A state vocational training agency is equipping college workshops with machine-tending cells. It will buy by open tender a bench-mounted, six-axis collaborative robot arm with a small two-finger gripper.

1. Quantity is 1,500 a year. The aim is 11,000 euros per arm with gripper, without the control box. Bids are compared with ten years of spares included, so few different spares count.
2. Payload is 5 kg at the tool flange, gripper included. Reach is 886 mm from the shoulder's axis to the tool's axis.
3. At full reach the tool moves at 2 m/s or more. Every joint turns at least 150° each way.
4. The arm returns to a taught point within ±0.1 mm and knows its position at switch-on without moving.
5. Students work beside it unfenced. It must stop on contact, within ISO/TS 15066.
6. When power is lost, every joint holds by itself and the tool sinks 30 mm at most. A technician can free a joint by hand.
7. Supply is 48 V DC through one cable, with 200 W in usual work. No wiring runs outside the arm between base and tool flange.
8. Protection is IP54 up to the tool flange, against coolant mist.
9. The tool face follows ISO 9409-1-50-4-M6. An eight-pin M8 socket gives 24 V at 0.5 A.
10. The gripper holds round parts of 12 to 20 mm diameter and up to 0.3 kg.
11. Existing benches have four evenly spaced 11 mm holes on a 148 mm circle, reached only from below. A 210 mm disc is free for the base; the supply cable may leave it at one side.
12. Total mass is 30 kg at most, for two people to lift.
13. College technicians must reach any joint's electronics without dismantling the arm.
14. The maker is a small robot builder. It assembles by hand and can pay for ten casting dies and moulds at most.

## Design

**What the stretched arm asks of its joints**

The shoulder sets the scale. With the wrist bent diagonally, the flange face lies farthest out, at 408 + 376 + √(102.5² + 94²) = 923 mm. There the payload takes 5 × 9.81 × 0.923 = 45 N m. I estimate 16 kg of arm beyond the shoulder, centred near 0.43 m, which adds 16 × 9.81 × 0.43 = 67 N m. The shoulder must therefore hold about 113 N m. For wrist 1 the payload takes 5 × 9.81 × 0.139 = 7 N m, and the wrist's own mass brings that to about 10.

**Links that pass each other**

A forked elbow, with both links in one plane, is stiff, but the links meet long before 150°. I set the links side by side instead. The upper arm stands 140.5 mm beside the base axis, and the forearm comes back 121.5 mm. The forearm clears the upper arm's collars by 121.5 − 61 − 37.5 = 23 mm. The wrist comes back into the upper arm's plane, so it ends the fold against the shoulder, at about 160°.

The lengths 408, 376 and 102.5 mm add up to 886.5 mm of reach.

**Two joint sizes, and why not one or three**

Each joint is a closed module with gear, motor, brake, encoders and drive. A single size would be best for spares, but a large module weighs some 3 kg more than a small one. Three of them in the wrist would add about 9 × 9.81 × 0.82 = 72 N m at the shoulder. Three sizes would need three housings, three caps and three rubber bands, plus the foot and elbow: eleven tools, one over the limit. Two sizes need eight. J1 to J3 are large, at 122 mm diameter; J4 to J6 are small, at 78 mm.

**Gear and motor, bounded by 48 V**

A hollow strain wave gear of 101:1 has no backlash to speak of and contains the crossed-roller bearing that carries the tilting load. The large motor gives 1.6 N m; at about 71 % efficiency that makes 1.6 × 101 × 0.71 = 115 N m, with a peak of 204. At 150°/s it turns at 2,525 rpm and generates 38 V, and its winding takes 3.3 V more. A ratio near 160 would need 60 V at the same speed. A ratio of 50 would need a motor of twice the torque. The small joints are rated at 14 N m, with a peak of 36, at 180°/s.

At rated current the large winding loses 11² × 0.3 = 36 W, so the stator is bonded straight into the cast housing. The large drive's transistors pass their 3.5 W through gap pads and a 4 mm aluminium spreader into the bearing plate.

**Holding without power**

A friction disc brake would hold at once, but six of them weigh on the price. I use a spring-lifted pin that rises between the five spokes of a star on the motor shaft. The joint can turn up to 72 / 101 = 0.71° before it is caught. Summed over shoulder, elbow and wrist 1, with the wrist bent diagonally, that is 0.0124 × (923 + 515 + 139) = 20 mm at the flange.

A pin that strikes at speed would break something, so the star slips on its hub. In the large joint a 480 N washer on two faces at 16.8 mm mean radius gives 2 × 0.13 × 480 × 0.0168 × 101 = 212 N m at the lowest friction I expect. That is 1.9 times the 113 N m to be held. At friction 0.2 it slips at 326 N m, which is the links' worst load. The small joints slip from 2 × 0.13 × 80 × 0.01225 × 101 = 26 N m, below their peak but well above the 10 they must hold. A small solenoid pushes the pin clear while power is on, and a pin at its rear lets a technician do the same.

**Knowing the position**

One magnetic ring turns with the motor and one with the output; a single board between them reads both. The output reading of 19 bits resolves 2π × 886 / 524,288 = 0.01 mm at full reach, and no homing move is needed. Contact is sensed from motor current. Torque sensors in six joints would be finer, but they work against the price.

**Castings, tubes and their joints**

The housings are needed at 4,500 a year in each size, which pays for pressure die casting in A380. The shape follows: walls of 3 and 2.4 mm, drafted ribs, and 0.5 mm of stock on machined faces. The caps are moulded in PC-ABS; their screws clamp brass limiters, not the plastic. The foot and elbow are needed at only 1,500 a year, so they are gravity die cast in A356. A sand core forms the elbow's bent hollow.

The straight links are 6061 tube. The upper one is 88 × 8 mm. At 326 N m its turned ends see under 12 MPa, so strength doesn't set the wall; the M4 threads in its end faces do, with 1.7 mm of metal beside each. The forearm is 75 × 5 mm, bonded on 35 mm spigots and cross-pinned.

The gear fills a module's output face, so modules are coupled by spigots with radial screws. When the star slips, each of the twelve M4 carries up to 326 / (12 × 0.055) = 494 N, or 56 MPa in shear. One screw stands off its pitch, so a coupling fits only one way.

**Wires through the middle**

Slip rings would allow endless turning, which nobody asks for. The wires run through tubes of 15 and 10 mm bore on the joint axes and simply twist. Seven harness sections, plugged at every board, carry 48 V, a CAN pair and, as far as the last drive, a separate rail for brakes and gate drivers. Six of them cross a joint and one runs along the upper arm; each is gripped at both ends and can be replaced alone.

**Keeping the mist out**

A sponge gasket lies under each cap and an O-ring on each spigot. A stretched EPDM band covers the radial screws and presses a PTFE ring across the running gap.

**Bench and tool ends**

A 184 mm plate, 20 mm thick, takes four M10 bolts from below. The foot stands on it with four M8 and two dowels, so an exchanged arm returns to its place. Gears, motors, bearings, seals, solenoids and the gripper's actuator are bought. The finger pads stand 16 mm apart at mid-travel and move 3 mm each way.

**Order of work**

Modules are built and tested singly. J2 is coupled to J1, and the tool flange to J6, on the bench, because some of those screws later face the foot and the first wrist housing. The arm then grows from the foot outward. Each coupling gets its band as soon as it is screwed, and the caps close once the wiring is plugged. With a cap off, the drive board is in reach.

**Check against the brief**

Tests of the star, the speed near students and the skin temperature hold up the release, as does the bands' rubber; the shoulder's range and the full speed wait for the buyer.

- **Price and spares:** not costed; a priced parts list must be set against the 11,000 euros before a bid. Two module sizes, pin brakes, current sensing and eight shared tools serve them.
- **Payload:** to be tested. The estimate is 113 N m against 115 rated. If the moving parts come out 5 % heavier, the shoulder can't hold the full stretch without end. A load centred more than 60 mm beyond the flange has the same effect. The lower winding limit described below may have it too, as the full stretch takes 113 / 115 = 98 % of the rated torque. In any of these cases the large motor must give more torque per watt, or the arm lose mass.
- **Reach:** met, 886.5 mm.
- **Speed:** met by the joints, 2.618 rad/s × 0.886 m = 2.3 m/s, but missed beside students. Some 16 / 2 + 5 = 13 kg strikes a 40 kg chest like 9.8 kg, for which ISO/TS 15066 allows 280 / √(25,000 × 9.8) = 0.57 m/s. A scanner that frees the full speed while nobody is near isn't in the model; I ask the buyer whether the cell may have one.
- **Joint range:** missed at the shoulder, met at the others. The elbow folds to about 160° and the rest turn ±175°, but over a bench the shoulder can't reach 150°. At about 101° from upright the elbow's axis is down to 142 + 408 × cos 101° = 64 mm, and its housing touches the top. To turn 150° the shoulder would have to stand 408 × cos 30° + 61 − 142 = 272 mm higher. The model doesn't have so tall a foot, and its stiffness and weight would have to be worked out, so I first ask the buyer whether 101° will do. In folded wrist poses the straight M8 plug meets the first wrist housing before J6 reaches its limit. There are no hard stops; the controller keeps the links apart.
- **Repeatability:** to be tested. **Position at switch-on:** met.
- **Stop on contact:** to be tested; current sensing is the coarser method. As the arm can't tell when a student is near, the controller always caps the speed at what the measured contact forces allow, which lengthens the cycle.
- **Sink without power:** to be tested. The fingertips stand 150 mm beyond the flange. With four spokes, at 90 / 101 = 0.9°, they would sink 0.0156 × (1,049 + 641 + 265) = 30.5 mm, and the time the pin takes to rise comes on top. With five they sink 0.0124 × 1,955 = 24 mm, which leaves 6 mm for the rise. Whether the rise keeps within that, and whether the pin enters the narrower gaps at speed, must be tested. So must the slip friction and the spokes. Four spokes would see an estimated 1,200 MPa in a full-speed catch. The fifth adds about 22 % to the large star's inertia, which brings the estimate to 1,200 × √1.22 = 1,325 MPa against 1,435 at yield. **Hand release:** met, with the cap off; the arm must be propped first, or it falls.
- **Supply:** met, 48 V through one cable. **200 W:** to be tested. **Inside wiring:** met.
- **IP54:** to be tested. EPDM swells in the oil that most coolants contain, so the bands must first change to an oil-proof rubber such as HNBR. The gripper beyond the flange is unsealed.
- **Tool face and socket:** met, with four M6 on a 50 mm circle and 0.8 A at 24 V.
- **Gripper:** met, 10 to 22 mm. At friction 0.4 it holds 2 × 0.4 × 30 = 24 N against a weight of 3 N.
- **Bench:** met, four M10 on a 148 mm circle and 184 mm across.
- **Mass:** met, 26 kg.
- **Access to electronics:** met for all six joints, under their caps. The tool board is reached only with the tool flange off.
- **Tools:** met, eight, or nine with the box for the elbow's sand core.

One weakness lies outside the list. At rated torque without pause, the large joints' skin may reach 50 to 70 °C by estimate. To slow the move only when the winding reaches 90 °C would protect the motor but not a hand. The drives therefore slow it, and if need be stop it on the pins, at a lower winding temperature that keeps the skin below the burn threshold of ISO 13732-1. Tests must find that temperature, and heavy work will take longer.

design.py (build123d, millimetres) builds the pieces and their assembly, and ends with product, the parts list, where each made piece names the folder of its shop programs. Its other words: bodies: what moves as one, the first standing still; joins: how the copies of a body hold; joints: a tree, each at 0 in the pose drawn; stops: copies that meet at the end of a range; couples: gears, screws, belts and cables; followers: pushed along until they touch; springs: their two ends; order: each copy with the way it comes from, and how far; show: about six seconds of the product at work; stands: false if it is held, hung or bolted down; mounted: what a wall, door or bench holds; yearly: how many are made in a year; spec: the ratings, loads, sizes and flows of such a product; drives: what moves each axis; tools: tool points with their payload; harnesses: wires and cables with their ends, holds and runs, cut to length. Part 1 of 3:

FILE: design.py
"""Six-axis collaborative arm, 5 kg payload and 886 mm reach, on a mounting plate, with a two-finger gripper."""
import math
from functools import cache

from build123d import *


# ---------------------------------------------------------------- axes
POSE = (8, -11, 66, -16, 149, -88)  # J1 to J6, from the upright pose
LIMIT = 175
SHOULDER_HEIGHT, SHOULDER_OFFSET, UPPER_ARM, ELBOW_OFFSET = 122, 140.5, 408, 121.5
FOREARM, WRIST_OFFSET, TOOL_OFFSET = 376, 102.5, 94
RATIO = 101  # flexspline held, circular spline as output

# ---------------------------------------------------------------- shop sizes
PITCH = {2.5: 0.45, 3: 0.5, 4: 0.7, 6: 1, 8: 1.25, 10: 1.5}
CLEAR = {2.5: 2.9, 3: 3.4, 4: 4.5, 6: 6.6, 8: 9}
CAP_HEAD = {2.5: 4.5, 3: 5.5, 4: 7, 6: 10, 8: 13}
SUNK_HEAD, SINK = 2.24, 0.2  # ISO 10642 head in diameters, and how far it lies under a round face
LEAD_IN, STOCK, CAST_STOCK = 0.5, 0.5, 1.5
SLIP, BOND, PRESS, BEARING_FIT, SPIGOT_PLAY = 0.02, 0.04, 0.02, 0.005, 0.04  # on the radius
BOARD_T, GASKET_T, GASKET_GAP, WEAR_T, RUNNING_GAP, BAND_T = 1.6, 3, 2, 1, 1.2, 1.2
CAP_LAP, CAP_PLAY = 1.5, 0.3  # the cap's bead over the housing's rim
CAP_RIBS, CAP_RIB_R, CAP_SEAT, CAP_BOSS, LIMITER_WALL, LIMITER_FLANGE = 8, 1.5, 2, 1.5, 0.65, 0.6
SQUEEZED = 0.75  # depth of a face seal's groove, in cords
RUBBER_FIT, BAND_LIP, BARB = 0.2, 0.3, 0.3  # how far rubber stands into its seat, and a band's lip into the wear ring
PRELOAD_GAP, PLATE_LIP = 0.5, 0.8  # room for the preload washer behind the rear bearing, and the lip that holds it
BAND_FIT = 0.7  # a band is moulded so much smaller than its seat: 1.2 % stretch on the large, 1.9 % on the small
ODD_SCREW, ZERO_MARK = 5, (1.5, 0.2, 2.5)  # one radial screw stands off its pitch, so a coupling fits one way only; at zero it faces the housing's drilled mark
PEG_D, PEG_AT, PEG_PITCH = 1.7, 3.2, 2.5  # the two pegs of a Nano-Fit socket, behind its mouth
WRIST_PLUG = (25, 55)  # the large drive's fused outlet, from which the elbow feeds the wrist
THERMISTOR_PLUG = (34, -15.5)  # the large drive's socket for the winding's thermistor, along and beside the motor's leads
READ_GAP = 1.5  # magnet ring to encoder board
INPUT_MAGNET_R, INPUT_MAGNET_BORE_R, INPUT_SENSOR_R = 17, 10, 13.5  # the large motor's ring lies inside the output ring's master track, which keeps its field off that sensor
RIB_W, GUIDE_WALL, BUSH_WALL, SLIT, TUBE_PLAY, TUBE_EDGE = 6.5, 2.2, 1.9, 0.2, 0.01, 0.4
PLATE_M, PLATE_SCREW, PLATE_THREAD = 3, 10, 8  # the bearing plate's screws
PILOT_D, PILOT_SLOT, ENCODER_POST_R, ENCODER_SPIGOT, ENCODER_EAR, ENCODER_SCREW, CAPTIVE_WASHER = 4.2, 4.6, 3, 4, 7, 6, 0.5  # the encoder board's posts
HUB_RIM, SET_SCREW, TUBE_FLAT = 6, (3, 4), 0.2  # the encoder hub's set screw and its flat on the cable tube
FLOAT, JAW_PLAY, END_PLAY = 0.2, 0.015, 0.1  # the wave generator's Oldham coupling

# ---------------------------------------------------------------- pin brake
# The spring gives 0.5 N engaged and 0.7 N released. The solenoid pulls in with 2 N at 16 W for 0.1 s, and holds with 1.2 N at 30 % pulse width, 1.4 W.
# Hub, star and wave washer are assembled with lithium grease (friction 0.13 to 0.2): the large joints slip at 210 to 325 N m, the small at 26 to 40.
STROKE, STAR_GAP, HEAD_GAP, SPOKES = 2.5, 0.7, 0.3, 5  # released, the plunger's head is clear of the star and of the bearing plate
SPRING_D, SPRING_WIRE, SPRING_COILS, SPRING_FITTED, SPRING_FREE = 4.5, 0.3, 12, 10, 18
SOLENOID_D, SOLENOID_L, NOSE_M, NOSE_PITCH, CORE_D, CORE_L, CORE_SEAT, ROD_D, RELEASE_PIN = 13, 27, 8, 0.75, 6, 13, 10, 2.4, 1.5
SOLENOID_OHMS = 144
BRACKET_T, BRACKET_EAR, POST_M, POST_AF, POSTS = 2.5, 3.5, 2.5, 4.5, ((1.5, -9.5), (1.5, 9.5))

# ---------------------------------------------------------------- cooling of the large drive
# Its six transistors lose 3.5 W at rated current. Gap pads, a spreader and two legs lead it into the bearing plate and the casting, at about 4 K/W.
SPREADER_R, SPREADER_SPAN, SPREADER_T, SPREADER_GAP, GAP_PAD = (18, 40.5), (190, 360), 4, 3.5, (7, 13, 3)
LEGS, LEG_R, LEG, LEG_HOLES, LEG_SCREW = (209, 331), 50.5, (8, 16), 8, 40

# ---------------------------------------------------------------- joint modules
# z is the joint's axis, with the output toward -z and the cap toward +z; the side port points along +x.
class Module:
    """The sizes of one size of joint module."""

    def __init__(self, **sizes):
        vars(self).update(sizes)


LARGE = Module(
    name="Large", r=61, port_r=60, port=74, ring=11, blend=4, offset=SHOULDER_OFFSET, seam=50.5, slope=15, top=79,
    cap_edge=6, cap_wall=2.5, bead=2, groove_pitch=5.5, column_r=50, columns=(45, 135, 225, 315), cap_m=3,
    wall=3, spigot_r=55, port_floor=27.5, m=4, radials=12, radial_screw=12, cord=1.5, dish_r=44, floor=6,
    seat=-28, ledge=6, web=4, gear_r=55, brim=3, race=20, race_r=44.5, spline=10, spline_r=42.5, cup_r=31,
    gear_circle=51, gear_screws=12, gear_start=0, gear_screw=30, out_circle=38.5, out_screws=16, out_screw=25,
    shaft_r=12.5, bore_r=9.5, flats=22.6, tube_r=8.5, bearing="6805", bearing_r=18.5, bearing_w=7, inner_ring_r=14.4,
    seal_r=17.5, seal_w=5, lip=2, hub_r=21.5, stator_r=42.5, air_r=25, stack=20, end_turn=6, rotor_seat_r=14,
    nose_r=11, nose_seal_r=14, nose_seal_w=4, tube_bearing="6703", tube_bearing_r=11.5, tube_bearing_w=4,
    cam_seat_r=12, oldham_t=5, keeper=(2.2, 1.2), keeper_groove=0.55, keeper_land=2, brim_seal_r=47.5, brim_gland=8.5, spline_seal_r=34.5,
    pilot=2, plate_t=4, disc_r=55.5, plate_screws=(75, 195, 345), encoder_posts=(25, 115, 235), encoder_post=20,
    column_m=4, standoffs=(40, 10), standoff_af=6, cap_screw=8, bridges=((-15, -24), (21, -8.5), (20, -26)),
    star_r=45.5, star_root=18.5, spoke=(13, 3.5, 12), star_t=1.5, star_seat_r=15, washer_force=480, washer_gap=2, clip_t=1.5, clip_groove=0.7,
    brake_at=255, brake_r=48, head_d=12, stem_d=6, guide=16.5, guide_core=24, post=10, magnet_r=22, magnet_seat_r=14, magnet_t=3, sensor_r=18.4,
    lead_at=287, encoder_at=90, tube_plug=(28, 180), tube_signal=(22, 140), port_plug=(35, 5), port_signal=(41, -6), lead_plugs=(-4, 9.5),
    bush_x=51.5, bush_r=2.1, notch_r=45, notches=(26, 28, 16),
    gear_size=25, rated=115, peak=204, speed=150, motor="1.6 N m 11 A, 0.3 ohm, class F, with a 10k NTC thermistor in the winding", bus_wire="AWG16", motor_wire="AWG16", motor_amps=11,
    grams=dict(outer=520, inner=420, spline=195, flex=130, wave=175, oldham=14, stator=760, rotor=190, magnet=16, input_magnet=10))
SMALL = Module(
    name="Small", r=39, port_r=38, port=50.5, ring=8.5, blend=2.5, offset=WRIST_OFFSET, seam=36.5, slope=10, top=59,
    cap_edge=4, cap_wall=2, bead=1.7, groove_pitch=4, column_r=30, columns=(60, 180, 300), cap_m=2.5,
    wall=2.4, spigot_r=33.5, port_floor=18, m=3, radials=8, radial_screw=8, cord=1, dish_r=26.5, floor=4,
    seat=-27, ledge=5, web=3, gear_r=35, brim=2, race=13, race_r=27, spline=6, spline_r=25, cup_r=18,
    gear_circle=32, gear_screws=8, gear_start=22.5, gear_screw=20, out_circle=22, out_screws=8, out_screw=16,
    shaft_r=8.5, bore_r=6.5, flats=15.4, tube_r=6, bearing="6803", bearing_r=13, bearing_w=5, inner_ring_r=9.95,
    seal_r=12.5, seal_w=4, lip=1.5, hub_r=15.3, stator_r=25, air_r=15, stack=14, end_turn=4, rotor_seat_r=9.75,
    nose_r=7.5, nose_seal_r=10.5, nose_seal_w=3, tube_bearing="6701", tube_bearing_r=9, tube_bearing_w=4,
    cam_seat_r=8, oldham_t=3.5, keeper=(1.7, 1), keeper_groove=0.4, keeper_land=1.5, brim_seal_r=29, brim_gland=5.5, spline_seal_r=19.5,
    pilot=1.5, plate_t=3, disc_r=35, plate_screws=(90, 150, 330), encoder_posts=(74, 194, 314), encoder_post=16,
    column_m=3, standoffs=(33, 8), standoff_af=5, cap_screw=6, bridges=((-15, -6), (5.5, -19.5), (13, -9.5)),
    star_r=26.5, star_root=14, spoke=(9, 2, 6), star_t=1, star_seat_r=10.5, washer_force=80, washer_gap=1, clip_t=1.2, clip_groove=0.5,
    brake_at=225, brake_r=29, head_d=10, stem_d=5, guide=13.5, guide_core=21, post=8, magnet_r=15, magnet_seat_r=7.5, magnet_t=2.5, sensor_r=11.25,
    lead_at=266, encoder_at=115, tube_plug=(21, 158), tube_signal=(19, 185), port_plug=(15, 14), port_signal=(22, 5), lead_plugs=(-4, 6.3),
    bush_x=31.5, bush_r=1.7, notch_r=26, notches=(40, 20, 14),
    gear_size=14, rated=14, peak=36, speed=180, motor="0.25 N m 2 A", bus_wire="AWG20", motor_wire="AWG22", motor_amps=2,
    grams=dict(outer=160, inner=120, spline=45, flex=40, wave=32, oldham=8, stator=185, rotor=42, magnet=7))

for j in (LARGE, SMALL):  # the stack along the axis, from the output to the cap
    j.band_r = j.port_r - BAND_T
    j.shoulder = j.port - j.offset
    j.spigot_end = j.shoulder - j.ring + 0.3
    j.radial_z = j.shoulder - j.ring / 2
    j.groove_top, j.groove_w, j.groove_r = j.shoulder - 0.6, 1.4 * j.cord, j.spigot_r - 0.8 * j.cord
    j.front = j.shoulder + RUNNING_GAP
    j.race_front = j.seat - j.brim - j.race
    j.out_face = j.race_front - 1 - j.spline
    j.dish = j.out_face - j.floor
    j.tube_start, j.nose_seal, j.boss_r = j.spigot_end + 1, j.out_face - 0.5, j.nose_seal_r + 2.5
    j.front_bearing = j.seat + j.seal_w + j.lip
    j.hub_top = j.front_bearing + j.bearing_w
    j.stator = j.hub_top + 2
    j.rear_bearing = j.stator + j.stack + j.end_turn + 1
    j.sleeve_top = j.rear_bearing + j.pilot
    j.plate_top = j.sleeve_top + j.plate_t
    j.hub_start = j.rear_bearing + j.bearing_w
    j.clip = j.hub_start + 2
    j.star = j.clip + j.clip_t + j.washer_gap
    j.head_top, j.bracket, j.spring = j.star - STAR_GAP, j.plate_top + j.post, j.sleeve_top - j.guide - SPRING_FITTED
    j.encoder = j.plate_top + j.encoder_post
    j.motor_magnet = j.encoder - READ_GAP - j.magnet_t
    j.motor_magnet_r, j.motor_sensor_r = (INPUT_MAGNET_R, INPUT_SENSOR_R) if j is LARGE else (j.magnet_r, j.sensor_r)
    j.steady = j.motor_magnet - 0.3 - j.tube_bearing_w
    j.shaft_tip, j.shaft_start, j.shaft_end = j.out_face - j.nose_seal_w, j.out_face + 0.5, j.steady - 1.5
    j.cam_top = j.shaft_start + j.spline - 1
    j.flats_end = j.cam_top + j.oldham_t + END_PLAY
    j.out_magnet = j.encoder + BOARD_T + READ_GAP
    j.tube_end = j.out_magnet + j.magnet_t + HUB_RIM
    j.drive, j.stud = j.sleeve_top + j.standoffs[0], 2 * j.column_m
    j.column_top = j.drive + BOARD_T + j.standoffs[1]
    j.cap_low, j.pocket_r, j.stretch = j.seam - j.r / 3, j.cap_m + 0.4, 1 / math.cos(math.radians(j.slope))
    j.limiter_r = CLEAR[j.cap_m] / 2 + LIMITER_WALL
SPREADER_Z = LARGE.drive - SPREADER_GAP - SPREADER_T

# ---------------------------------------------------------------- base
PLATE_R, PLATE_T = 92, 20
FOOT_R, FOOT_T, FOOT_CIRCLE, FOOT_BOLTS, FOOT_DOWELS, DOWEL_D = 86, 18, 74, (45, 135, 225, 315), (0, 180), 6
FOOT_TOP = SHOULDER_HEIGHT + LARGE.shoulder
FOOT_FLOOR, FOOT_ROOM_R, EARTH_AT = 10.5, 51, (26, -10)
BENCH_M, BENCH_BOLTS = 10, [22.5 + 90 * n for n in range(4)]  # on the foot's circle, for bolts from under the bench
DOWEL_PLAY, FOOT_SLOT = 0.02, (8, 11)  # the second dowel stands in a radial slot of this length and depth
CLIP_AT, CLIP_R, CLIP_WALL, CLIP_W, FLOOR_THREAD = (-10, -32), 2.1, 1.2, 9, 7  # the bus's clip in the foot
BOSS_W, BOSS_TOP, BOSS_FACE, SOCKET_Z, SOCKET_BORE, SOCKET_FLANGE, SOCKET_HOLES = 40, 42, 87, 23, 24, 34, 26
SOCKET_THREAD, SPOT_FACE_D, SPOT_FACE, PLUG_LENGTH, MAIN_CABLE_D = 7, 17, 1.5, 72, 11
WASHER, BOOT_D, BOOT_L = (4.2, 8, 0, 1.6), 14, 22
NUT_R, NUT, NUT_RIBS, KNURL = 15, (9, 25), 6, 0.35  # the base plug's coupling nut

# ---------------------------------------------------------------- links
UPPER_R, COLLAR_TOP, COLLAR_CIRCLE, COLLAR_SINK_D, COLLAR_SCREW_SEAT = 44, 91, 52, 7.5, 80.5
COLLAR_SCREWS = [quarter + side for quarter in (0, 90, 180, 270) for side in (-15, 15)]
COLLAR_EARS, COLLAR_EAR_R = COLLAR_SCREWS[4:6], 8  # the two screws on the cap's side go into broad ears, as no wall backs their bosses
UPPER_WALL, UPPER_START, COLLAR_THREAD, COLLAR_CORD = 8, 79, 12, 1
COLLAR_DOWEL, COLLAR_DOWEL_R, COLLAR_DOWELS, DOWEL_BOSS, LUG, LUG_SLOT = (5, 16), 49, (90, 270), 9, (16, 10), (5.6, 8)  # two dowels clock each collar on its housing and take its torque
TUBE_CIRCLE, TUBE_SCREWS, TUBE_THREAD, TUBE_DOWEL = 39.7, [22.5 + 45 * n for n in range(8)], 12, (4, 10)  # each collar is screwed and dowelled to the tube's end face
GUIDE_T, GUIDE_W, GUIDE_SCREW_R, GUIDE_SCREWS, GUIDE_THREAD = 1.5, 10, 47.5, (45, 225), 6
FORE_R, ELBOW_END = 37.5, 93
FORE_WALL, FORE_SPIGOT, FORE_SEAT_R, EPOXY = 5, 35, 33, 0.1
FORE_PIN, FORE_PIN_AT, FORE_PINS = (5, 8), 12, (155, 205)  # two cross pins clock and lock each bonded spigot; they are filled and painted over
ELBOW_TOP = ELBOW_OFFSET + LARGE.shoulder
ELBOW_RIM = ELBOW_TOP - LARGE.ring
# Guide rows of the elbow: x and z of the throat, x and z of the back, half width.
ELBOW_ROWS = [(60, ELBOW_RIM, -60, ELBOW_RIM, 60), (60, 40, -60, 17, 60), (64, FORE_R, -6, -24, 51),
              (76, FORE_R, 52, -FORE_R, FORE_R), (ELBOW_END, FORE_R, ELBOW_END, -FORE_R, FORE_R)]
ELBOW_CORE_R, ELBOW_NECK_R = 53.5, 29
ELBOW_ROOM = [(ELBOW_CORE_R, ELBOW_RIM + 1, -ELBOW_CORE_R, ELBOW_RIM + 1, ELBOW_CORE_R), (ELBOW_CORE_R, 36, -ELBOW_CORE_R, 19, ELBOW_CORE_R),
              (61, 32, -4, -18, 46), (76, ELBOW_NECK_R, 52, -31, 31), (ELBOW_END + 1, ELBOW_NECK_R, ELBOW_END + 1, -ELBOW_NECK_R, ELBOW_NECK_R)]

# ---------------------------------------------------------------- tool end: z = 0 is the flange face, the gripper points to -z
ISO_CIRCLE, ISO_RIM_R, ISO_RECESS_R, ISO_RECESS, ISO_RIM, ISO_PIN_AT, ISO_PIN_DEPTH, ISO_THREAD = 25, 31.5, 15.75, 6, 6, 45, 7, 9.5  # ISO 9409-1-50-4-M6
TOOL_TOP, TOOL_SOCKET_Z, TOOL_SOCKET_FACE, TOOL_SPOT_D = TOOL_OFFSET + SMALL.shoulder, 25, 37, 12
TOOL_FLOOR, TOOL_LEDGE, TOOL_ROOM_R, TOOL_BOARD_R, TOOL_BOARD_CIRCLE, TOOL_BOARD_SCREWS = 15, 17, 32, 31, 27.5, (60, 150, 300)
TOOL_SEAM = (0.3, 28, 29)  # depth and edges of the fine groove round the flange
TIE_AT, TIE_SPAN, TIE_HOLE, TOOL_PLUGS = -13, 7, 2.8, ((-6, -13), (-12, 11.5))  # the tool board's bridge for the bus's cable tie, and its sockets' mouths
ADAPTER_R, ADAPTER_T, SLEEVE_W, SLEEVE_END, FINGER_END = 35, 11, 40, 114, 150
SLEEVE_WALL, GRIPPER_W, GRIPPER_HOLES, SLEEVE_SCREWS, ADAPTER_SINK = 3, 33.6, 14, (30, 95), (10.5, 7)
FINGER_W, FINGER_OUT, FINGER_ROOT, FINGER_TIP, FINGER_STEP, FINGER_SCREW_Z = 30, 17, 9, 11, 131, 122
PAD_T, PAD_H, PAD_Z, PAD_HOLE_Z, JAW_W, JAW_TRAVEL = 3, 16, 141, 143, 14, 3
TOOL_BOARD_THREAD, ADAPTER_PILOT, M3_SINK_D, FINGER_SINK, SLEEVE_EDGE, GRIPPER_LEAD_HOLE, JAW_SLOT = 5.5, 4, 6, 3, 2, 8, JAW_W + 0.1
BOX, BOX_Z, BOX_HOLES, BOX_SINK, BOX_PORT, GRIPPER_LEAD_Z = (13, 44, 48), 72, (30, 40), 3.7, (10, 6, 3), 26

# ---------------------------------------------------------------- nets, in the order of their plugs' pins
POWER_NETS, SIGNAL_NETS, MOTOR_NETS, BRAKE_NETS = ("+48V", "GND"), ("CANH", "CANL", "RUN"), ("U", "V", "W"), ("RUN", "BRAKE")
WRIST_NETS, THERMISTOR_NETS, ENCODER_NETS = ("WRIST", "GND"), ("WINDING", "GND"), ("+5V", "GND", "CLK_MOTOR", "DATA_MOTOR", "CLK_OUT", "DATA_OUT")
TOOL_NETS = ("TOOL24", "GND", "DO0", "DO1", "DI0", "DI1", "AI0", "AI1")

# ---------------------------------------------------------------- frames
OUT_TURN = (-180 - POSE[0], -180 - POSE[1], 180 + POSE[2], 180 + POSE[3], 180 + POSE[4], 180 + POSE[5])  # each output against its housing
ALONG_X, FLIP = Rot(0, 90, 0), Rot(180, 0, 0)
FOOT = Pos(0, 0, PLATE_T)
SOCKET = FOOT * Pos(0, -BOSS_FACE, SOCKET_Z) * Rot(90, 0, 0)
J1 = FOOT * Pos(0, 0, SHOULDER_HEIGHT) * Rot(0, 0, -OUT_TURN[0])
J2 = J1 * Pos(SHOULDER_OFFSET, 0, 0) * ALONG_X * Rot(0, 0, -OUT_TURN[1])
J3 = J2 * Pos(UPPER_ARM, 0, 0) * Rot(0, 0, 180)
ELBOW = J3 * Pos(0, 0, -ELBOW_OFFSET) * Rot(0, 0, OUT_TURN[2])
J4 = ELBOW * Pos(FOREARM, 0, 0) * Rot(0, 180, 0)
J5 = J4 * Pos(0, 0, -WRIST_OFFSET) * Rot(0, 0, OUT_TURN[3]) * Rot(0, -90, 0)
J6 = J5 * Pos(0, 0, -WRIST_OFFSET) * Rot(0, 0, OUT_TURN[4]) * Rot(0, -90, 0)
TOOL = J6 * Pos(0, 0, -TOOL_OFFSET) * Rot(0, 0, OUT_TURN[5])
FORE_END_PLACE = J4 * Pos(SMALL.port, 0, 0) * ALONG_X
FRAMES, MODULES = (J1, J2, J3, J4, J5, J6), (LARGE,) * 3 + (SMALL,) * 3


# ---------------------------------------------------------------- sketches and holes
def up(z):
    return Pos(0, 0, z)


def lean(length, degrees):
    return length * math.tan(math.radians(degrees))


def polar(r, angle):
    return r * math.cos(math.radians(angle)), r * math.sin(math.radians(angle))


def spaced(count, start=0):
    return [start + 360 * k / count for k in range(count)]


def radials(j):
    return [ODD_SCREW, *spaced(j.radials)[1:]]


def around(r, angles, z=0, turn=Rot()):
    """Places on a circle, each with its x outward."""
    return [Rot(0, 0, angle) * Pos(r, 0, z) * turn for angle in angles]


def corners(w, h):
    return [Pos(x * w / 2, y * h / 2, 0) for x, y in ((1, 1), (-1, 1), (-1, -1), (1, -1))]


def chamfered(points):
    """An outline in which a corner's third number is its chamfer."""
    out = []
    for k, point in enumerate(points):
        for other in (points[k - 1], points[(k + 1) % len(points)]) if len(point) > 2 else ():
            part = point[2] / math.dist(point[:2], other[:2])
            out.append((point[0] + (other[0] - point[0]) * part, point[1] + (other[1] - point[1]) * part))
        if len(point) == 2:
            out.append(point)
    return out


def half(points, plane=Plane.XZ):
    """The half section of a round piece, from (radius, height) corners."""
    with BuildSketch(plane) as sketch:
        with BuildLine():
            Polyline(*chamfered(points), close=True)
        make_face()
    return sketch.sketch


def band(r0, r1, z0, z1):
    return [(r0, z0), (r1, z0), (r1, z1), (r0, z1)]


def seat(r, mouth, floor):
    """What a bore with a lead-in takes away."""
    way = math.copysign(1, mouth - floor)
    return [(0, floor), (r, floor), (r, mouth - way * LEAD_IN), (r + LEAD_IN, mouth), (0, mouth)]


ABOUT_X = Plane(origin=(0, 0, 0), x_dir=(0, 0, 1), z_dir=(0, 1, 0))  # half sections whose height runs along x


@cache
def drilled(*steps):
    """A hole down from z = 0 in steps of (diameter, depth), ending in the drill's point."""
    points, top = [(0, 0)], 0
    for d, depth in steps:
        points += [(d / 2, -top), (d / 2, -depth)]
        top = depth
    with BuildPart() as hole:
        revolve(half(points + [(0, -top - 0.3 * steps[-1][0])]), Axis.Z)
    return hole.part


def tap_drill_depth(m, depth):
    return depth + 2 * PITCH[m]


def tapped(m, depth):
    return drilled((m, depth), (m - PITCH[m], tap_drill_depth(m, depth)))


def press_hole(d, depth):
    """A blind hole, reamed to grip a dowel."""
    return drilled((d - 0.02, depth), (d - 0.2, depth + 1))


@cache
def countersunk(m, depth):
    rim = SUNK_HEAD * m / 2 + SINK
    with BuildPart() as hole:
        revolve(half([(0, 1), (rim + 1, 1), (CLEAR[m] / 2, CLEAR[m] / 2 - rim), (CLEAR[m] / 2, -depth), (0, -depth)]), Axis.Z)
    return hole.part


def cut_at(places, hole):
    with Locations(*places):
        add(hole, mode=Mode.SUBTRACT)


def ring_holes(j, face):
    """The radial screw holes of a coupling ring whose end face is at this place."""
    return [face * at for at in around(j.band_r, radials(j), -j.ring / 2, ALONG_X)]


@cache
def ring_cuts(j):
    """What is machined off a coupling ring: its face, the bore for the spigot and the band's seat."""
    with BuildPart() as cuts:
        revolve(half([(0, -j.ring), (j.spigot_r, -j.ring), (j.spigot_r, 0, LEAD_IN), (j.band_r, 0), (j.band_r, -j.ring),
                      (j.r + 5, -j.ring), (j.r + 5, 5), (0, 5)]), Axis.Z)
    return cuts.part


def machine_ring(j, face):
    cut_at([face], ring_cuts(j))
    cut_at(ring_holes(j, face), countersunk(j.m, j.band_r - j.spigot_r + 0.5))


def spigot(j, shoulder):
    """Corners of a coupling's spigot with its O-ring groove, from its end to the shoulder."""
    r, top = j.spigot_r - SPIGOT_PLAY, shoulder + j.groove_top - j.shoulder
    return [(r, shoulder + j.spigot_end - j.shoulder, LEAD_IN), (r, top - j.groove_w), (j.groove_r, top - j.groove_w), (j.groove_r, top), (r, top), (r, shoulder)]


def round_piece(points):
    with BuildPart() as piece:
        revolve(half(points), Axis.Z)
    return piece.part


# ---------------------------------------------------------------- housing and cap
def seam_plane(j, lift=0):
    return Plane(up(j.seam + lift * j.stretch) * Rot(0, -j.slope, 0))


def port_face(j):
    return Pos(j.port, 0, 0) * ALONG_X


def inner_wall(j, z):
    return j.r - j.wall - lean(j.seam + lean(j.r, j.slope) - z, 0.8)


def rib_core(j, circle, r, mouth, end):
    """A pin that cores the plunger's rib"""
    return around(circle, [j.brake_at])[0] * round_piece([(0, mouth), (r, mouth), (r - lean(abs(end - mouth), 1), end), (0, end)])


@cache
def gear_room(j):
    """The pocket for the gear, its O-ring and the lip seal, as cast."""
    face, mouth, gland, outer, inner = j.seat - STOCK, j.front - STOCK, SQUEEZED * j.cord, j.brim_seal_r - STOCK, j.brim_seal_r - j.brim_gland + STOCK
    with BuildPart() as room:
        revolve(half([(0, mouth), (j.gear_r + 2.3, mouth), (j.gear_r + 1.9, j.race_front), (j.gear_r + 0.8, j.race_front + 2), (j.gear_r + 0.4, j.seat - 7),
                      (j.gear_r - 0.4, j.seat - 6), (j.gear_r - 0.6, face), (outer, face), (outer - gland, face + gland), (inner + gland, face + gland), (inner, face),
                      (j.seal_r - 0.5, face), (j.seal_r - 0.7, face + j.seal_w),
                      (j.seal_r - 1.4, face + j.seal_w), (j.seal_r - 1.5, j.front_bearing - 1), (0, j.front_bearing - 1)]), Axis.Z)
        add(rib_core(j, j.gear_circle, 0.6 * j.m, face, j.spring - 2.5))
    return room.part


@cache
def motor_room(j):
    """The room behind the web, as cast: bearing hub, stator sleeve, ribs and the way for the leads."""
    top, web, ledge, sleeve_r = j.sleeve_top + STOCK, j.seat + j.web, j.seat + j.ledge, j.stator_r + j.wall
    with BuildPart() as room:
        revolve(half([(0, j.front_bearing - 1), (j.seal_r - 1.5, j.front_bearing - 1), (j.seal_r - 1.4, j.front_bearing + STOCK),
                      (j.bearing_r - 0.7, j.front_bearing + STOCK), (j.bearing_r - 0.4, j.hub_top), (j.hub_r, j.hub_top), (j.hub_r + 0.4, web, 1),
                      (j.stator_r - 1.6, web, 1), (j.stator_r - 1.2, j.stator + STOCK), (j.stator_r - 0.4, top), (sleeve_r, top),
                      (sleeve_r + lean(top - ledge, 1), ledge, 1), (inner_wall(j, ledge), ledge), (inner_wall(j, j.top), j.top), (0, j.top)], Plane.YZ), Axis.Z)
        with BuildSketch(Plane.XY.offset(ledge - 1)):
            with Locations(*around((j.stator_r + j.r) / 2 + 1, (*j.columns, *j.plate_screws, j.brake_at))):
                Rectangle(j.r - j.stator_r, RIB_W + 2 * lean(top - ledge, 0.8))
            with Locations(*around(j.column_r, j.columns)):  # bosses of the cap's columns
                Circle(j.column_m + lean(top - ledge, 0.8))
            with Locations(brake_place(j)):  # boss of the plunger's guide
                Circle(j.stem_d / 2 + GUIDE_WALL + lean(top - ledge, 0.8))
        extrude(amount=top - ledge + 1, taper=0.8, mode=Mode.SUBTRACT)
        with BuildSketch(Plane.XY.offset(j.stator + j.stack - 1)):
            with Locations(*around(j.stator_r + 1, [j.lead_at])):
                Rectangle(9, 2 * j.end_turn)
        extrude(amount=j.end_turn + 6, taper=-3)
        add(rib_core(j, j.brake_r, j.stem_d / 2 - 0.3, top, top - j.guide_core))
    return room.part


@cache
def port_room(j):
    """The hollow of the side port, as cast; the large port has bosses for an arm's collar."""
    ledge, mouth = j.seat + j.ledge, j.port + STOCK
    with BuildPart() as room:
        revolve(half([(0, j.port_floor), (j.spigot_r - 0.3 - lean(mouth - j.port_floor, 0.8), j.port_floor), (j.spigot_r - 0.3, mouth), (0, mouth)], ABOUT_X), Axis.X)
        revolve(half([(0, j.front), (j.r - 1, j.front), (j.r - 1, ledge), (inner_wall(j, ledge), ledge), (inner_wall(j, j.top), j.top), (0, j.top)]), Axis.Z, mode=Mode.SUBTRACT)
        if j is LARGE:
            with BuildSketch(Plane.YZ.offset(j.port - j.ring + STOCK)):
                dowels = [angle - 90 for angle in COLLAR_DOWELS]
                with Locations(*around(COLLAR_CIRCLE + 3, COLLAR_SCREWS + dowels)):
                    SlotCenterToCenter(6, 7)
                with Locations(*around(j.spigot_r, [angle - 90 for angle in COLLAR_EARS])):
                    Circle(COLLAR_EAR_R)
                with Locations(*around(COLLAR_DOWEL_R, dowels)):
                    Circle(DOWEL_BOSS / 2)
            extrude(amount=j.port - j.ring, dir=(-1, 0, 0), taper=-0.8, mode=Mode.SUBTRACT)
    return room.part


@cache
def housing_skin(j):
    with BuildPart() as skin:
        with Locations(up(j.front - STOCK)):
            Cylinder(j.r, j.top - j.front, rotation=(0, 0, 180), align=(Align.CENTER, Align.CENTER, Align.MIN))
        with Locations(ALONG_X):
            Cylinder(j.port_r, j.port + STOCK, align=(Align.CENTER, Align.CENTER, Align.MIN))
        fillet([e for e in skin.edges() if e.geom_type not in (GeomType.LINE, GeomType.CIRCLE)], j.blend)
        split(bisect_by=seam_plane(j), keep=Keep.BOTTOM)
    return skin.part


@cache
def housing_casting(j):
    with BuildPart() as casting:
        add(housing_skin(j))
        for room in (gear_room(j), motor_room(j), port_room(j)):
            add(room, mode=Mode.SUBTRACT)
    return casting.part


def gear_holes(j, z):
    return around(j.gear_circle, spaced(j.gear_screws, j.gear_start), z, FLIP)


def output_holes(j, z):
    return around(j.out_circle, spaced(j.out_screws, 180 / j.out_screws), z, FLIP)


def brake_place(j, z=0):
    return around(j.brake_r, [j.brake_at], z)[0]


def post_places(j, z):
    return [brake_place(j, z) * Pos(*at) for at in POSTS]


def encoder_post_places(j, z):
    return around(j.column_r + 1, j.encoder_posts, z)


def face_seal_place(j, face, way):
    return up(face + way * SQUEEZED * j.cord / 2)


def zero_mark(j):
    return around(j.r, [180 + ODD_SCREW], j.front + ZERO_MARK[2], ALONG_X)


def make_housing(j):
    with BuildPart() as housing:
        add(housing_casting(j))
        for cut in (band(0, j.r + 1, j.front - 1, j.front), band(0, j.gear_r, j.front, j.seat), seat(j.seal_r, j.seat, j.seat + j.seal_w),
                    band(0, j.disc_r + 0.5, j.sleeve_top, j.sleeve_top + 1), seat(j.stator_r, j.sleeve_top, j.stator),
                    seat(j.bearing_r + 2 * BEARING_FIT, j.hub_top, j.front_bearing),
                    band(j.brim_seal_r - j.brim_gland, j.brim_seal_r, j.seat, j.seat + SQUEEZED * j.cord)):
            revolve(half(cut), Axis.Z, mode=Mode.SUBTRACT)
        machine_ring(j, port_face(j))
        cut_at(gear_holes(j, j.seat), tapped(j.m, j.ledge + 1.5))
        cut_at(around(j.column_r, j.columns, j.sleeve_top), tapped(j.column_m, j.stud + 1.5))
        cut_at(around(j.column_r, j.plate_screws, j.sleeve_top), tapped(PLATE_M, PLATE_THREAD))
        cut_at(around(j.brake_r, [j.brake_at], j.sleeve_top), drilled((j.stem_d, j.guide + SPRING_FITTED)))
        cut_at([brake_place(j, j.sleeve_top)], round_piece(seat(j.stem_d / 2, 0, -1)))
        cut_at(zero_mark(j), drilled(ZERO_MARK[:2]))
        if j is LARGE:
            cut_at([port_face(j) * at for at in around(COLLAR_CIRCLE, COLLAR_SCREWS, -j.ring)], tapped(j.m, COLLAR_THREAD))
            cut_at([port_face(j) * at for at in around(COLLAR_DOWEL_R, COLLAR_DOWELS, -j.ring)], press_hole(COLLAR_DOWEL[0], COLLAR_DOWEL[1] / 2))
    return housing.part


def cap_radius(j, z):
    return j.r - 0.3 - lean(z - j.seam + lean(j.r, j.slope), 1)


def cap_screw_seat(j):
    return j.column_top + CAP_SEAT


def slanted(j, *rings):
    """A solid through round sections that lie parallel to the seam, each given by its radius and its height over the seam."""
    with BuildPart() as solid:
        for r, lift in rings:
            with BuildSketch(seam_plane(j, lift)):
                Ellipse(r * j.stretch, r)
        loft(ruled=True)
    return solid.part


@cache
def cap_hollow(j):
    low, ceiling, pocket_r = j.cap_low, j.top - j.cap_wall, j.pocket_r
    with BuildPart() as hollow:
        revolve(half([(0, low), (cap_radius(j, low) - j.cap_wall, low), (cap_radius(j, ceiling) - j.cap_wall, ceiling), (0, ceiling)]), Axis.Z)
        fillet(hollow.edges().filter_by(GeomType.CIRCLE).sort_by(Axis.Z)[-1], j.cap_edge - j.cap_wall)
        add(slanted(j, (j.r + CAP_PLAY + 0.1, -CAP_LAP - 1), (j.r + CAP_PLAY - 0.1, GASKET_GAP)))  # rebate for the rim and the gasket
        ribs = [Pos(x, y, j.seam + lean(x, j.slope)) for x, y in (polar(j.r + CAP_RIB_R, angle) for angle in spaced(CAP_RIBS, 180 / CAP_RIBS))]
        cut_at(ribs, round_piece([(0, -4), (CAP_RIB_R - 0.15, -4), (CAP_RIB_R + 0.15, 4), (0, 4)]))  # they seat the bead on the housing, which so takes pushes and knocks
        cut_at(around(j.column_r, j.columns), round_piece([(0, j.column_top), (pocket_r + CAP_BOSS, j.column_top), (pocket_r + CAP_BOSS + 0.2, j.top), (0, j.top)]))
    return hollow.part


def make_cap(j):
    low, pocket_r, face_r = j.cap_low, j.pocket_r, cap_radius(j, j.top) - j.cap_edge - 0.5
    bead_r, bead_top = j.r + j.bead, GASKET_GAP + j.cap_wall + 1
    with BuildPart() as cap:
        revolve(half([(0, low), (cap_radius(j, low), low), (cap_radius(j, j.top), j.top), (0, j.top)]), Axis.Z)
        fillet(cap.edges().filter_by(GeomType.CIRCLE).sort_by(Axis.Z)[-1], j.cap_edge)
        add(slanted(j, (bead_r, -CAP_LAP - 1), (bead_r - 0.15, GASKET_GAP + 1), (j.r - j.bead, bead_top)))
        split(bisect_by=seam_plane(j, -CAP_LAP), keep=Keep.TOP)
        add(cap_hollow(j), mode=Mode.SUBTRACT)
        with BuildSketch(Plane.XY.offset(j.top)):  # ribbed face
            with GridLocations(j.groove_pitch, 0, 2 * int(face_r / j.groove_pitch), 1):
                Rectangle(j.groove_pitch / 2, 2 * j.r)
            Circle(face_r, mode=Mode.INTERSECT)
            with Locations(*around(j.column_r, j.columns)):
                Circle(pocket_r + 1.6, mode=Mode.SUBTRACT)
        extrude(amount=-j.cap_wall / 5, mode=Mode.SUBTRACT)
        hole_r = j.limiter_r - PRESS
        cut_at(around(j.column_r, j.columns), round_piece([(0, j.column_top), (hole_r, j.column_top), (hole_r, cap_screw_seat(j)),
                                                           (pocket_r, cap_screw_seat(j)), (pocket_r + 0.2, j.top), (0, j.top)]))
    return cap.part


def make_limiter(j):
    """The cap's screw clamps this sleeve on the column; the plastic under its flange bears only the gasket's push."""
    bore_r, flange_r, top = CLEAR[j.cap_m] / 2, j.pocket_r - 0.15, CAP_SEAT + LIMITER_FLANGE
    return round_piece([(bore_r, 0), (j.limiter_r, 0, 0.15), (j.limiter_r, CAP_SEAT), (flange_r, CAP_SEAT), (flange_r, top), (bore_r, top)])


def make_gasket(j):
    with BuildPart() as gasket:  # self-adhesive closed-cell sponge, squeezed by a third
        with BuildSketch():
            Ellipse(j.r * j.stretch, j.r)
            Ellipse((j.r - GASKET_T) * j.stretch, j.r - GASKET_T, mode=Mode.SUBTRACT)
        extrude(amount=GASKET_T)
    return gasket.part


def make_band(j):
    """Stretched over the radial screws, whose holes it seals; its lip presses the wear ring on the next housing."""
    inner, outer, root, lip = j.band_r - BAND_FIT, j.port_r + 0.3, j.ring - 0.5, j.ring + RUNNING_GAP - WEAR_T + BAND_LIP
    return round_piece([(inner, 0), (outer, 0, 0.4), (outer, root), (j.band_r + 0.4, lip), (j.band_r - 0.2, lip), (inner, root)])


def make_wear_ring(j):
    return round_piece(band(j.spigot_r + 1.7, j.port_r, 0, WEAR_T))


# ---------------------------------------------------------------- made pieces inside a module
def flange_profile(j):
    back, rim_r, floor, seat_r = j.out_face + 2, j.spigot_r + 1.5, j.nose_seal - j.nose_seal_w, j.tube_r - TUBE_PLAY - PRESS
    return [*spigot(j, j.shoulder), (rim_r, j.shoulder), (rim_r, back, LEAD_IN), (j.spline_r + SLIP, back, LEAD_IN), (j.spline_r + SLIP, j.out_face),
            (j.nose_seal_r, j.out_face, LEAD_IN), (j.nose_seal_r, floor), (seat_r, floor, 0.3), (seat_r, j.tube_start), (j.tube_r - 1, j.tube_start),
            (j.tube_r - 1, j.spigot_end, LEAD_IN)]


def spline_groove(j):
    """Inner and outer radius and floor of the groove that seals the circular spline inside its screws."""
    return j.spline_seal_r - j.groove_w, j.spline_seal_r, j.out_face - SQUEEZED * j.cord


def make_output_flange(j):
    with BuildPart() as flange:
        revolve(half(flange_profile(j)), Axis.Z)
        revolve(half(band(j.boss_r, j.dish_r, j.spigot_end, j.dish)), Axis.Z, mode=Mode.SUBTRACT)
        revolve(half(band(*spline_groove(j), j.out_face)), Axis.Z, mode=Mode.SUBTRACT)
        cut_at(output_holes(j, j.dish), drilled((CLEAR[j.m], j.floor + 1)))
        cut_at(around(j.spigot_r, radials(j), j.radial_z, ALONG_X), drilled((j.m, j.spigot_r - j.dish_r + 1)))
    return flange.part


def shaft_profile(j):
    r, rotor_end = j.shaft_r + BEARING_FIT, j.stator + j.stack
    groove, groove_top, groove_r = j.shaft_start + j.keeper_land, j.shaft_start + j.keeper_land + j.keeper[1] + 0.1, j.cam_seat_r - j.keeper_groove
    return [(j.bore_r, j.shaft_tip), (j.nose_r, j.shaft_tip, 0.4), (j.nose_r, j.shaft_start), (j.cam_seat_r, j.shaft_start, 0.2), (j.cam_seat_r, groove), (groove_r, groove),
            (groove_r, groove_top), (j.cam_seat_r, groove_top), (j.cam_seat_r, j.cam_top - LEAD_IN), (r, j.cam_top + LEAD_IN), (r, j.hub_top), (j.rotor_seat_r, j.hub_top, 0.3),
            (j.rotor_seat_r, rotor_end), (j.rotor_seat_r + 1.5, rotor_end), (j.rotor_seat_r + 1.5, rotor_end + 3), (j.rotor_seat_r, rotor_end + 3),
            (j.rotor_seat_r, j.rear_bearing), (r, j.rear_bearing), (r, j.shaft_end, 0.4), (j.bore_r, j.shaft_end)]


def make_motor_shaft(j):
    with BuildPart() as shaft:
        revolve(half(shaft_profile(j)), Axis.Z)
        with Locations(*around(j.flats / 2, (0, 180), j.shaft_start)):  # flats that drive the Oldham ring
            Box(5, 2 * j.shaft_r, j.flats_end - j.shaft_start, align=(Align.MIN, Align.CENTER, Align.MIN), mode=Mode.SUBTRACT)
    return shaft.part


def set_screw_place(j, r):
    return around(r, [0], j.tube_end - HUB_RIM / 2, ALONG_X)


def make_cable_tube(j):
    """Pressed into the output flange; it only slides in its bearing, so the two draw out together."""
    r = j.tube_r - TUBE_PLAY
    with BuildPart() as tube:
        revolve(half([(j.tube_r - 1, j.tube_start), (r, j.tube_start, TUBE_EDGE), (r, j.tube_end, TUBE_EDGE), (j.tube_r - 1, j.tube_end)]), Axis.Z)
        with Locations((j.tube_r - TUBE_FLAT, 0, j.tube_end)):
            Box(1, j.tube_r, HUB_RIM, align=(Align.MIN, Align.CENTER, Align.MAX), mode=Mode.SUBTRACT)
    return tube.part


def plate_profile(j):
    top, bore_r = j.rear_bearing + j.bearing_w + PRELOAD_GAP + PLATE_LIP, j.bearing_r + 2 * BEARING_FIT  # the rear bearing slides to where its washer puts it, and is bonded there
    return [(bore_r, j.rear_bearing, LEAD_IN), (j.stator_r - SLIP, j.rear_bearing, LEAD_IN), (j.stator_r - SLIP, j.sleeve_top), (j.disc_r, j.sleeve_top),
            (j.disc_r, j.plate_top, 0.3), (j.hub_r, j.plate_top), (j.hub_r, top, 0.3), (j.bearing_r - 1.5, top), (j.bearing_r - 1.5, top - PLATE_LIP), (bore_r, top - PLATE_LIP)]


def plate_notches(j):
    """The way for the motor's leads: angle, radius of the centre, radius."""
    return [(j.lead_at, j.stator_r + 1 + j.notch_r / 3, j.notch_r / 3)]


def leg_holes(z):
    return [at * Pos(0, side * LEG_HOLES / 2) for at in around(LEG_R, LEGS, z) for side in (-1, 1)]


def column_notch(j):
    return j.standoff_af + 2


def make_bearing_plate(j):
    with BuildPart() as plate:
        revolve(half(plate_profile(j)), Axis.Z)
        with Locations(*around(j.column_r, j.plate_screws)):
            Hole(CLEAR[PLATE_M] / 2)
        with Locations(*encoder_post_places(j, j.plate_top)):
            CounterSinkHole(ENCODER_SPIGOT / 2, ENCODER_SPIGOT / 2 + 0.3, counter_sink_angle=90)
        with BuildSketch(Plane.XY.offset(j.sleeve_top)):  # the cap's columns pass clear of the plate
            with Locations(*around(j.disc_r, j.columns)):
                SlotCenterToCenter(2 * (j.disc_r - j.column_r), column_notch(j))
        extrude(amount=j.plate_t, mode=Mode.SUBTRACT)
        if j is LARGE:
            with Locations(*leg_holes(0)):
                Hole(PLATE_M / 2)
        with Locations(*around(j.brake_r, [j.brake_at])):
            Hole(j.stem_d / 2 + 0.5)
        with Locations(*post_places(j, 0)):
            Hole(POST_M / 2)
        with Locations((j.bush_x, 0, j.sleeve_top)):  # the wire bush's seat is open to the rim, so that the bus is laid in from the side
            Hole(j.bush_r + BUSH_WALL)
            Box(10, 2 * (j.bush_r + BUSH_WALL) - 1, j.plate_t, align=(Align.MIN, Align.CENTER, Align.MIN), mode=Mode.SUBTRACT)
        for angle, centre, r in plate_notches(j):
            with Locations(*around(centre, [angle])):
                Hole(r)
    return plate.part


def brake_hub_profile(j):
    """Carries the star under its shoulder, the motor's magnet ring in a recess on top, and the cable tube's bearing inside."""
    r, bore_r, groove_top, rim = j.star_seat_r, j.shaft_r + BEARING_FIT - PRESS, j.clip + j.clip_t + 0.1, j.motor_magnet + 1.2
    body_r, recess_r = r + 3.5, j.motor_magnet_r + SLIP
    rim_r = max(body_r, j.motor_magnet_r + 1)
    flare = [(body_r, j.motor_magnet - 1.5), (rim_r, j.motor_magnet - 1.5)] if rim_r > body_r else []
    return [(bore_r, j.hub_start, 0.3), (j.rotor_seat_r, j.hub_start), (j.rotor_seat_r, j.hub_start + 0.5), (r, j.hub_start + 0.5, 0.3), (r, j.clip), (r - j.clip_groove, j.clip),
            (r - j.clip_groove, groove_top), (r, groove_top), (r, j.star + j.star_t), (body_r, j.star + j.star_t), *flare,
            (rim_r, rim), (recess_r, rim, 0.3), (recess_r, j.motor_magnet),
            (j.tube_bearing_r + TUBE_PLAY, j.motor_magnet, 0.3), (j.tube_bearing_r + TUBE_PLAY, j.steady), (j.tube_bearing_r - 1.2, j.steady),
            (j.tube_bearing_r - 1.2, j.steady - 1), (bore_r, j.steady - 1)]


def make_brake_hub(j):
    return round_piece(brake_hub_profile(j))


def make_brake_star(j):
    """Its spokes taper from wide blends, so that one which strikes the plunger at full speed springs along its whole length."""
    root, tip, blend = j.spoke
    with BuildPart() as star:
        with BuildSketch() as outline:
            Circle(j.star_root)
            with PolarLocations(0, SPOKES, 180 / SPOKES):
                Polygon((j.star_seat_r, -root / 2), (j.star_r, -tip / 2), (j.star_r, tip / 2), (j.star_seat_r, root / 2), align=None)
            fillet([v for v in outline.vertices() if math.hypot(v.X, v.Y) < j.star_root + 1], blend)
            Circle(j.star_seat_r + 0.1, mode=Mode.SUBTRACT)
        extrude(amount=j.star_t)
    return star.part


def plunger_profile(j):
    end, neck, r = j.sleeve_top - j.guide, j.plate_top + HEAD_GAP, j.stem_d / 2 - SLIP
    return [(0, end), (r, end, 0.3), (r, neck), (j.head_d / 2, neck), (j.head_d / 2, j.head_top, 0.3), (0, j.head_top)]


def make_plunger(j):
    return round_piece(plunger_profile(j))


def make_brake_spring():
    return round_piece(band(SPRING_D / 2 - SPRING_WIRE, SPRING_D / 2, 0, SPRING_FITTED))


def bracket_blank():
    with BuildPart() as blank:
        with BuildSketch() as outline:
            with Locations((POSTS[0][0], 0)):
                SlotCenterToCenter(math.dist(*POSTS), 2 * BRACKET_EAR, rotation=90)
            Circle(SOLENOID_D / 2)
            fillet([v for v in outline.vertices() if 1 < abs(v.Y) < SOLENOID_D / 2], 2)
        extrude(amount=BRACKET_T)
    return blank.part


def make_solenoid_bracket():
    """Bridges the plunger on two posts, which lead the solenoid's heat into the bearing plate."""
    with BuildPart() as bracket:
        add(bracket_blank())
        Hole(NOSE_M / 2)
        with Locations(*POSTS):
            Hole(CLEAR[POST_M] / 2)
    return bracket.part

def encoder_hub_profile(j):
    """It slides down the tube until the magnet ring lies on a 0.5 foil on the sensor; the set screw locks it there, and the foil is drawn out."""
    rim_r, step = j.magnet_seat_r + 3, j.out_magnet + j.magnet_t
    return [(j.tube_r, j.out_magnet, 0.3), (j.magnet_seat_r, j.out_magnet, 0.3), (j.magnet_seat_r, step), (rim_r, step), (rim_r, j.tube_end), (j.tube_r, j.tube_end, 0.3)]


def make_encoder_hub(j):
    with BuildPart() as hub:
        revolve(half(encoder_hub_profile(j)), Axis.Z)
        cut_at(set_screw_place(j, j.magnet_seat_r + 3), drilled((3, 10)))
    return hub.part


def encoder_post_profile(j):
    """A spigot that is pressed into the bearing plate, and a pilot for the encoder board."""
    spigot_r, pilot_r, end, top = ENCODER_SPIGOT / 2 + 0.015, PILOT_D / 2 - SLIP, 0.2 - j.plate_t, j.encoder_post + BOARD_T - 0.3
    return [(0, end), (spigot_r, end, 0.2), (spigot_r, 0), (ENCODER_POST_R, 0), (ENCODER_POST_R, j.encoder_post), (pilot_r, j.encoder_post), (pilot_r, top, 0.3), (0, top)]


def encoder_post_top(j):
    return [up(encoder_post_profile(j)[-1][1])]


def make_encoder_post(j):
    with BuildPart() as post:
        revolve(half(encoder_post_profile(j)), Axis.Z)
        cut_at(encoder_post_top(j), tapped(POST_M, ENCODER_SCREW))
    return post.part


def spreader_blank():
    """A sector under the three half bridges, with an arm to each leg."""
    (inner, outer), (start, end) = SPREADER_R, SPREADER_SPAN
    with BuildPart() as spreader:
        with BuildSketch():
            Circle(outer)
            Circle(inner, mode=Mode.SUBTRACT)
            Polygon((0, 0), *(polar(2 * outer, angle) for angle in (start, (start + end) / 2, end)), align=None, mode=Mode.INTERSECT)
            with Locations(*around(LEG_R + LEG[0] / 2, LEGS)):
                RectangleRounded(outer - inner, LEG[1], 1, align=(Align.MAX, Align.CENTER))
        extrude(amount=SPREADER_T)
    return spreader.part


def make_heat_spreader():
    with BuildPart() as spreader:
        add(spreader_blank())
        with Locations(*leg_holes(0)):
            Hole(CLEAR[PLATE_M] / 2)
    return spreader.part


def make_spreader_leg():
    with BuildPart() as leg:
        Box(*LEG, SPREADER_Z - LARGE.plate_top, align=(Align.CENTER, Align.CENTER, Align.MIN))
        with GridLocations(0, LEG_HOLES, 1, 2):
            Hole(CLEAR[PLATE_M] / 2)
    return leg.part


def board_notches(j):
    """Ways past the drive board for the bus, the motor's leads, the encoder cable and the solenoid: angle, radius of the floor, width."""
    ways = [(angle, j.notch_r, width) for angle, width in zip((0, j.lead_at, j.encoder_at), j.notches)]
    return ways + [(j.brake_at, j.brake_r - SOLENOID_D / 2 - 1, SOLENOID_D + 2), ((j.brake_at + j.lead_at) / 2, j.notch_r, j.notches[1])]


def peg_places(mouth, facing):
    return [Pos(*mouth) * Rot(0, 0, facing) * Pos(-PEG_AT, side * PEG_PITCH / 2) for side in (-1, 1)]


def make_drive_board(j):
    r, facing = WRIST_PLUG if j is LARGE else j.tube_plug
    pegs = peg_places(polar(r, facing), facing + 180) + ([] if j is LARGE else peg_places(j.port_plug, 0))
    with BuildPart() as board:
        with BuildSketch():
            Circle(j.disc_r)
            for angle, floor, width in board_notches(j):
                with Locations(*around(floor + 15, [angle])):
                    RectangleRounded(30, width, 1.5, mode=Mode.SUBTRACT)
            Circle(j.tube_r + 1, mode=Mode.SUBTRACT)
            with Locations(*around(j.column_r, j.columns)):
                Circle(j.column_m / 2 + 0.1, mode=Mode.SUBTRACT)
            for peg in pegs:
                with Locations(peg):
                    Circle(PEG_D / 2, mode=Mode.SUBTRACT)
        extrude(amount=BOARD_T)
    return board.part


def make_encoder_board(j):
    """Three radial slots on the posts' pilots centre and clock it, and let it grow with heat. It touches nothing that carries the cap."""
    with BuildPart() as board:
        with BuildSketch() as outline:
            Circle(j.notch_r)
            with Locations(*around(j.disc_r, j.encoder_posts)):
                RectangleRounded(j.notch_r, ENCODER_EAR, 3, align=(Align.MAX, Align.CENTER))
            fillet([v for v in outline.vertices() if math.hypot(v.X, v.Y) < j.notch_r + 0.1 and abs(v.Y) > 0.1], 1.5)
            with Locations(brake_place(j)):
                Circle(SOLENOID_D / 2 + 1, mode=Mode.SUBTRACT)
            Circle(j.tube_r + 1, mode=Mode.SUBTRACT)
            with Locations(*encoder_post_places(j, 0)):
                SlotOverall(PILOT_SLOT, PILOT_D, mode=Mode.SUBTRACT)
        extrude(amount=BOARD_T)
    return board.part


# ---------------------------------------------------------------- bought pieces of a module
def make_gear_outer_ring(j):
    with BuildPart() as ring:
        revolve(half([(j.race_r, j.race_front), (j.gear_r - SLIP, j.race_front, 0.2), (j.gear_r - SLIP, j.seat - j.brim), (j.race_r, j.seat - j.brim)]), Axis.Z)
        cut_at(gear_holes(j, j.race_front), drilled((CLEAR[j.m], j.race + 1)))
    return ring.part


def make_gear_inner_ring(j):
    with BuildPart() as ring:
        revolve(half(band(j.cup_r + 1, j.race_r - 0.04, j.race_front - 1, j.seat - j.brim - 1)), Axis.Z)
        cut_at(output_holes(j, j.race_front - 1), drilled((j.m, j.race)))
    return ring.part


def make_circular_spline(j):
    with BuildPart() as spline:
        revolve(half([(j.cup_r + 0.1, j.out_face), (j.spline_r, j.out_face, LEAD_IN), (j.spline_r, j.race_front - 1), (j.cup_r + 0.1, j.race_front - 1)]), Axis.Z)
        cut_at(output_holes(j, j.out_face), drilled((CLEAR[j.m], j.spline + 1)))
    return spline.part


def make_flexspline(j):
    front = j.seat - j.brim
    with BuildPart() as hat:
        revolve(half([(j.cup_r - 0.6, j.shaft_start), (j.cup_r, j.shaft_start), (j.cup_r, front), (j.gear_r - SLIP, front), (j.gear_r - SLIP, j.seat, LEAD_IN),
                      (j.race_r, j.seat), (j.race_r, front + 0.6), (j.cup_r - 0.6, front + 0.6)]), Axis.Z)
        cut_at(gear_holes(j, front), drilled((CLEAR[j.m], j.brim + 1)))
    return hat.part


def oldham_width(j):
    return 2 * j.shaft_r + 5


def make_wave_generator(j):
    """It floats on the shaft behind a retaining ring, and centres itself in the flexspline; the Oldham ring drives it by two jaws."""
    bore_r, recess_r, floor = j.cam_seat_r + FLOAT, j.cam_seat_r + j.keeper[0] + 0.6, j.shaft_start + j.keeper_land + j.keeper[1]
    jaw_r, jaw_top, r = j.shaft_r + 6.5, j.cam_top + j.oldham_t, j.cup_r - 0.65
    with BuildPart() as cam:
        revolve(half([(bore_r, floor), (recess_r, floor), (recess_r, j.shaft_start), (r, j.shaft_start), (r, j.cam_top), (jaw_r, j.cam_top), (jaw_r, jaw_top),
                      (bore_r + 1, jaw_top), (bore_r + 1, j.cam_top), (bore_r, j.cam_top, LEAD_IN)]), Axis.Z)
        with Locations(up(j.cam_top)):
            Box(2 * r, oldham_width(j) + 2 * JAW_PLAY, j.oldham_t, align=(Align.CENTER, Align.CENTER, Align.MIN), mode=Mode.SUBTRACT)
    return cam.part


def make_oldham_ring(j):
    """It slides along y on the shaft's flats, and along x between the wave generator's jaws."""
    with BuildPart() as ring:
        with BuildSketch(Plane.XY.offset(j.cam_top)):
            Circle(j.shaft_r + 5)
            Rectangle(2 * j.cup_r, oldham_width(j), mode=Mode.INTERSECT)
        extrude(amount=j.oldham_t)
        with BuildSketch(Plane.XY.offset(j.cam_top)):
            Circle(j.shaft_r + FLOAT)
            Rectangle(j.flats + 2 * JAW_PLAY, 2 * j.cup_r, mode=Mode.INTERSECT)
        extrude(amount=j.oldham_t, mode=Mode.SUBTRACT)
    return ring.part


def make_retaining_ring(j):
    r, z = j.cam_seat_r - j.keeper_groove, j.shaft_start + j.keeper_land
    with BuildPart() as ring:
        revolve(half(band(r, r + j.keeper[0], z, z + j.keeper[1])), Axis.Z, revolution_arc=350)
    return ring.part


def make_stator(j):
    inner, outer = j.air_r + 1.5, j.stator_r - 2.2
    with BuildPart() as stator:
        revolve(half([(j.air_r, 0), (j.stator_r - BOND, 0, 0.3), (j.stator_r - BOND, j.stack), (j.air_r, j.stack)]), Axis.Z)
        with BuildSketch(Plane.XY.offset(-j.end_turn)):  # twelve coils
            with PolarLocations(0, 12):
                Polygon(polar(inner, -13), polar(outer, -13), polar(outer, 13), polar(inner, 13), align=None)
        extrude(amount=j.stack + 2 * j.end_turn)
    return stator.part


def make_rotor(j):
    with BuildPart() as rotor:
        with BuildSketch():
            Circle(j.air_r - 0.5)
            Circle(j.rotor_seat_r + SLIP, mode=Mode.SUBTRACT)
            with PolarLocations(j.air_r, 10):  # gaps between ten magnets
                Rectangle(5, 1.5, mode=Mode.SUBTRACT)
        extrude(amount=j.stack)
    return rotor.part


def make_bearing_inner(j):
    return round_piece([(j.shaft_r, 0, 0.3), (j.inner_ring_r, 0), (j.inner_ring_r, j.bearing_w), (j.shaft_r, j.bearing_w, 0.3)])


def make_bearing_outer(j):
    return round_piece([(j.inner_ring_r + 0.04, 0), (j.bearing_r, 0, 0.3), (j.bearing_r, j.bearing_w, 0.3), (j.inner_ring_r + 0.04, j.bearing_w)])


def make_tube_bearing_inner(j):
    return round_piece([(j.tube_r, 0, 0.2), (j.tube_r + 1, 0), (j.tube_r + 1, j.tube_bearing_w), (j.tube_r, j.tube_bearing_w, 0.2)])


def make_tube_bearing_outer(j):
    return round_piece([(j.tube_r + 1.04, 0), (j.tube_bearing_r, 0, 0.2), (j.tube_bearing_r, j.tube_bearing_w, 0.2), (j.tube_r + 1.04, j.tube_bearing_w)])
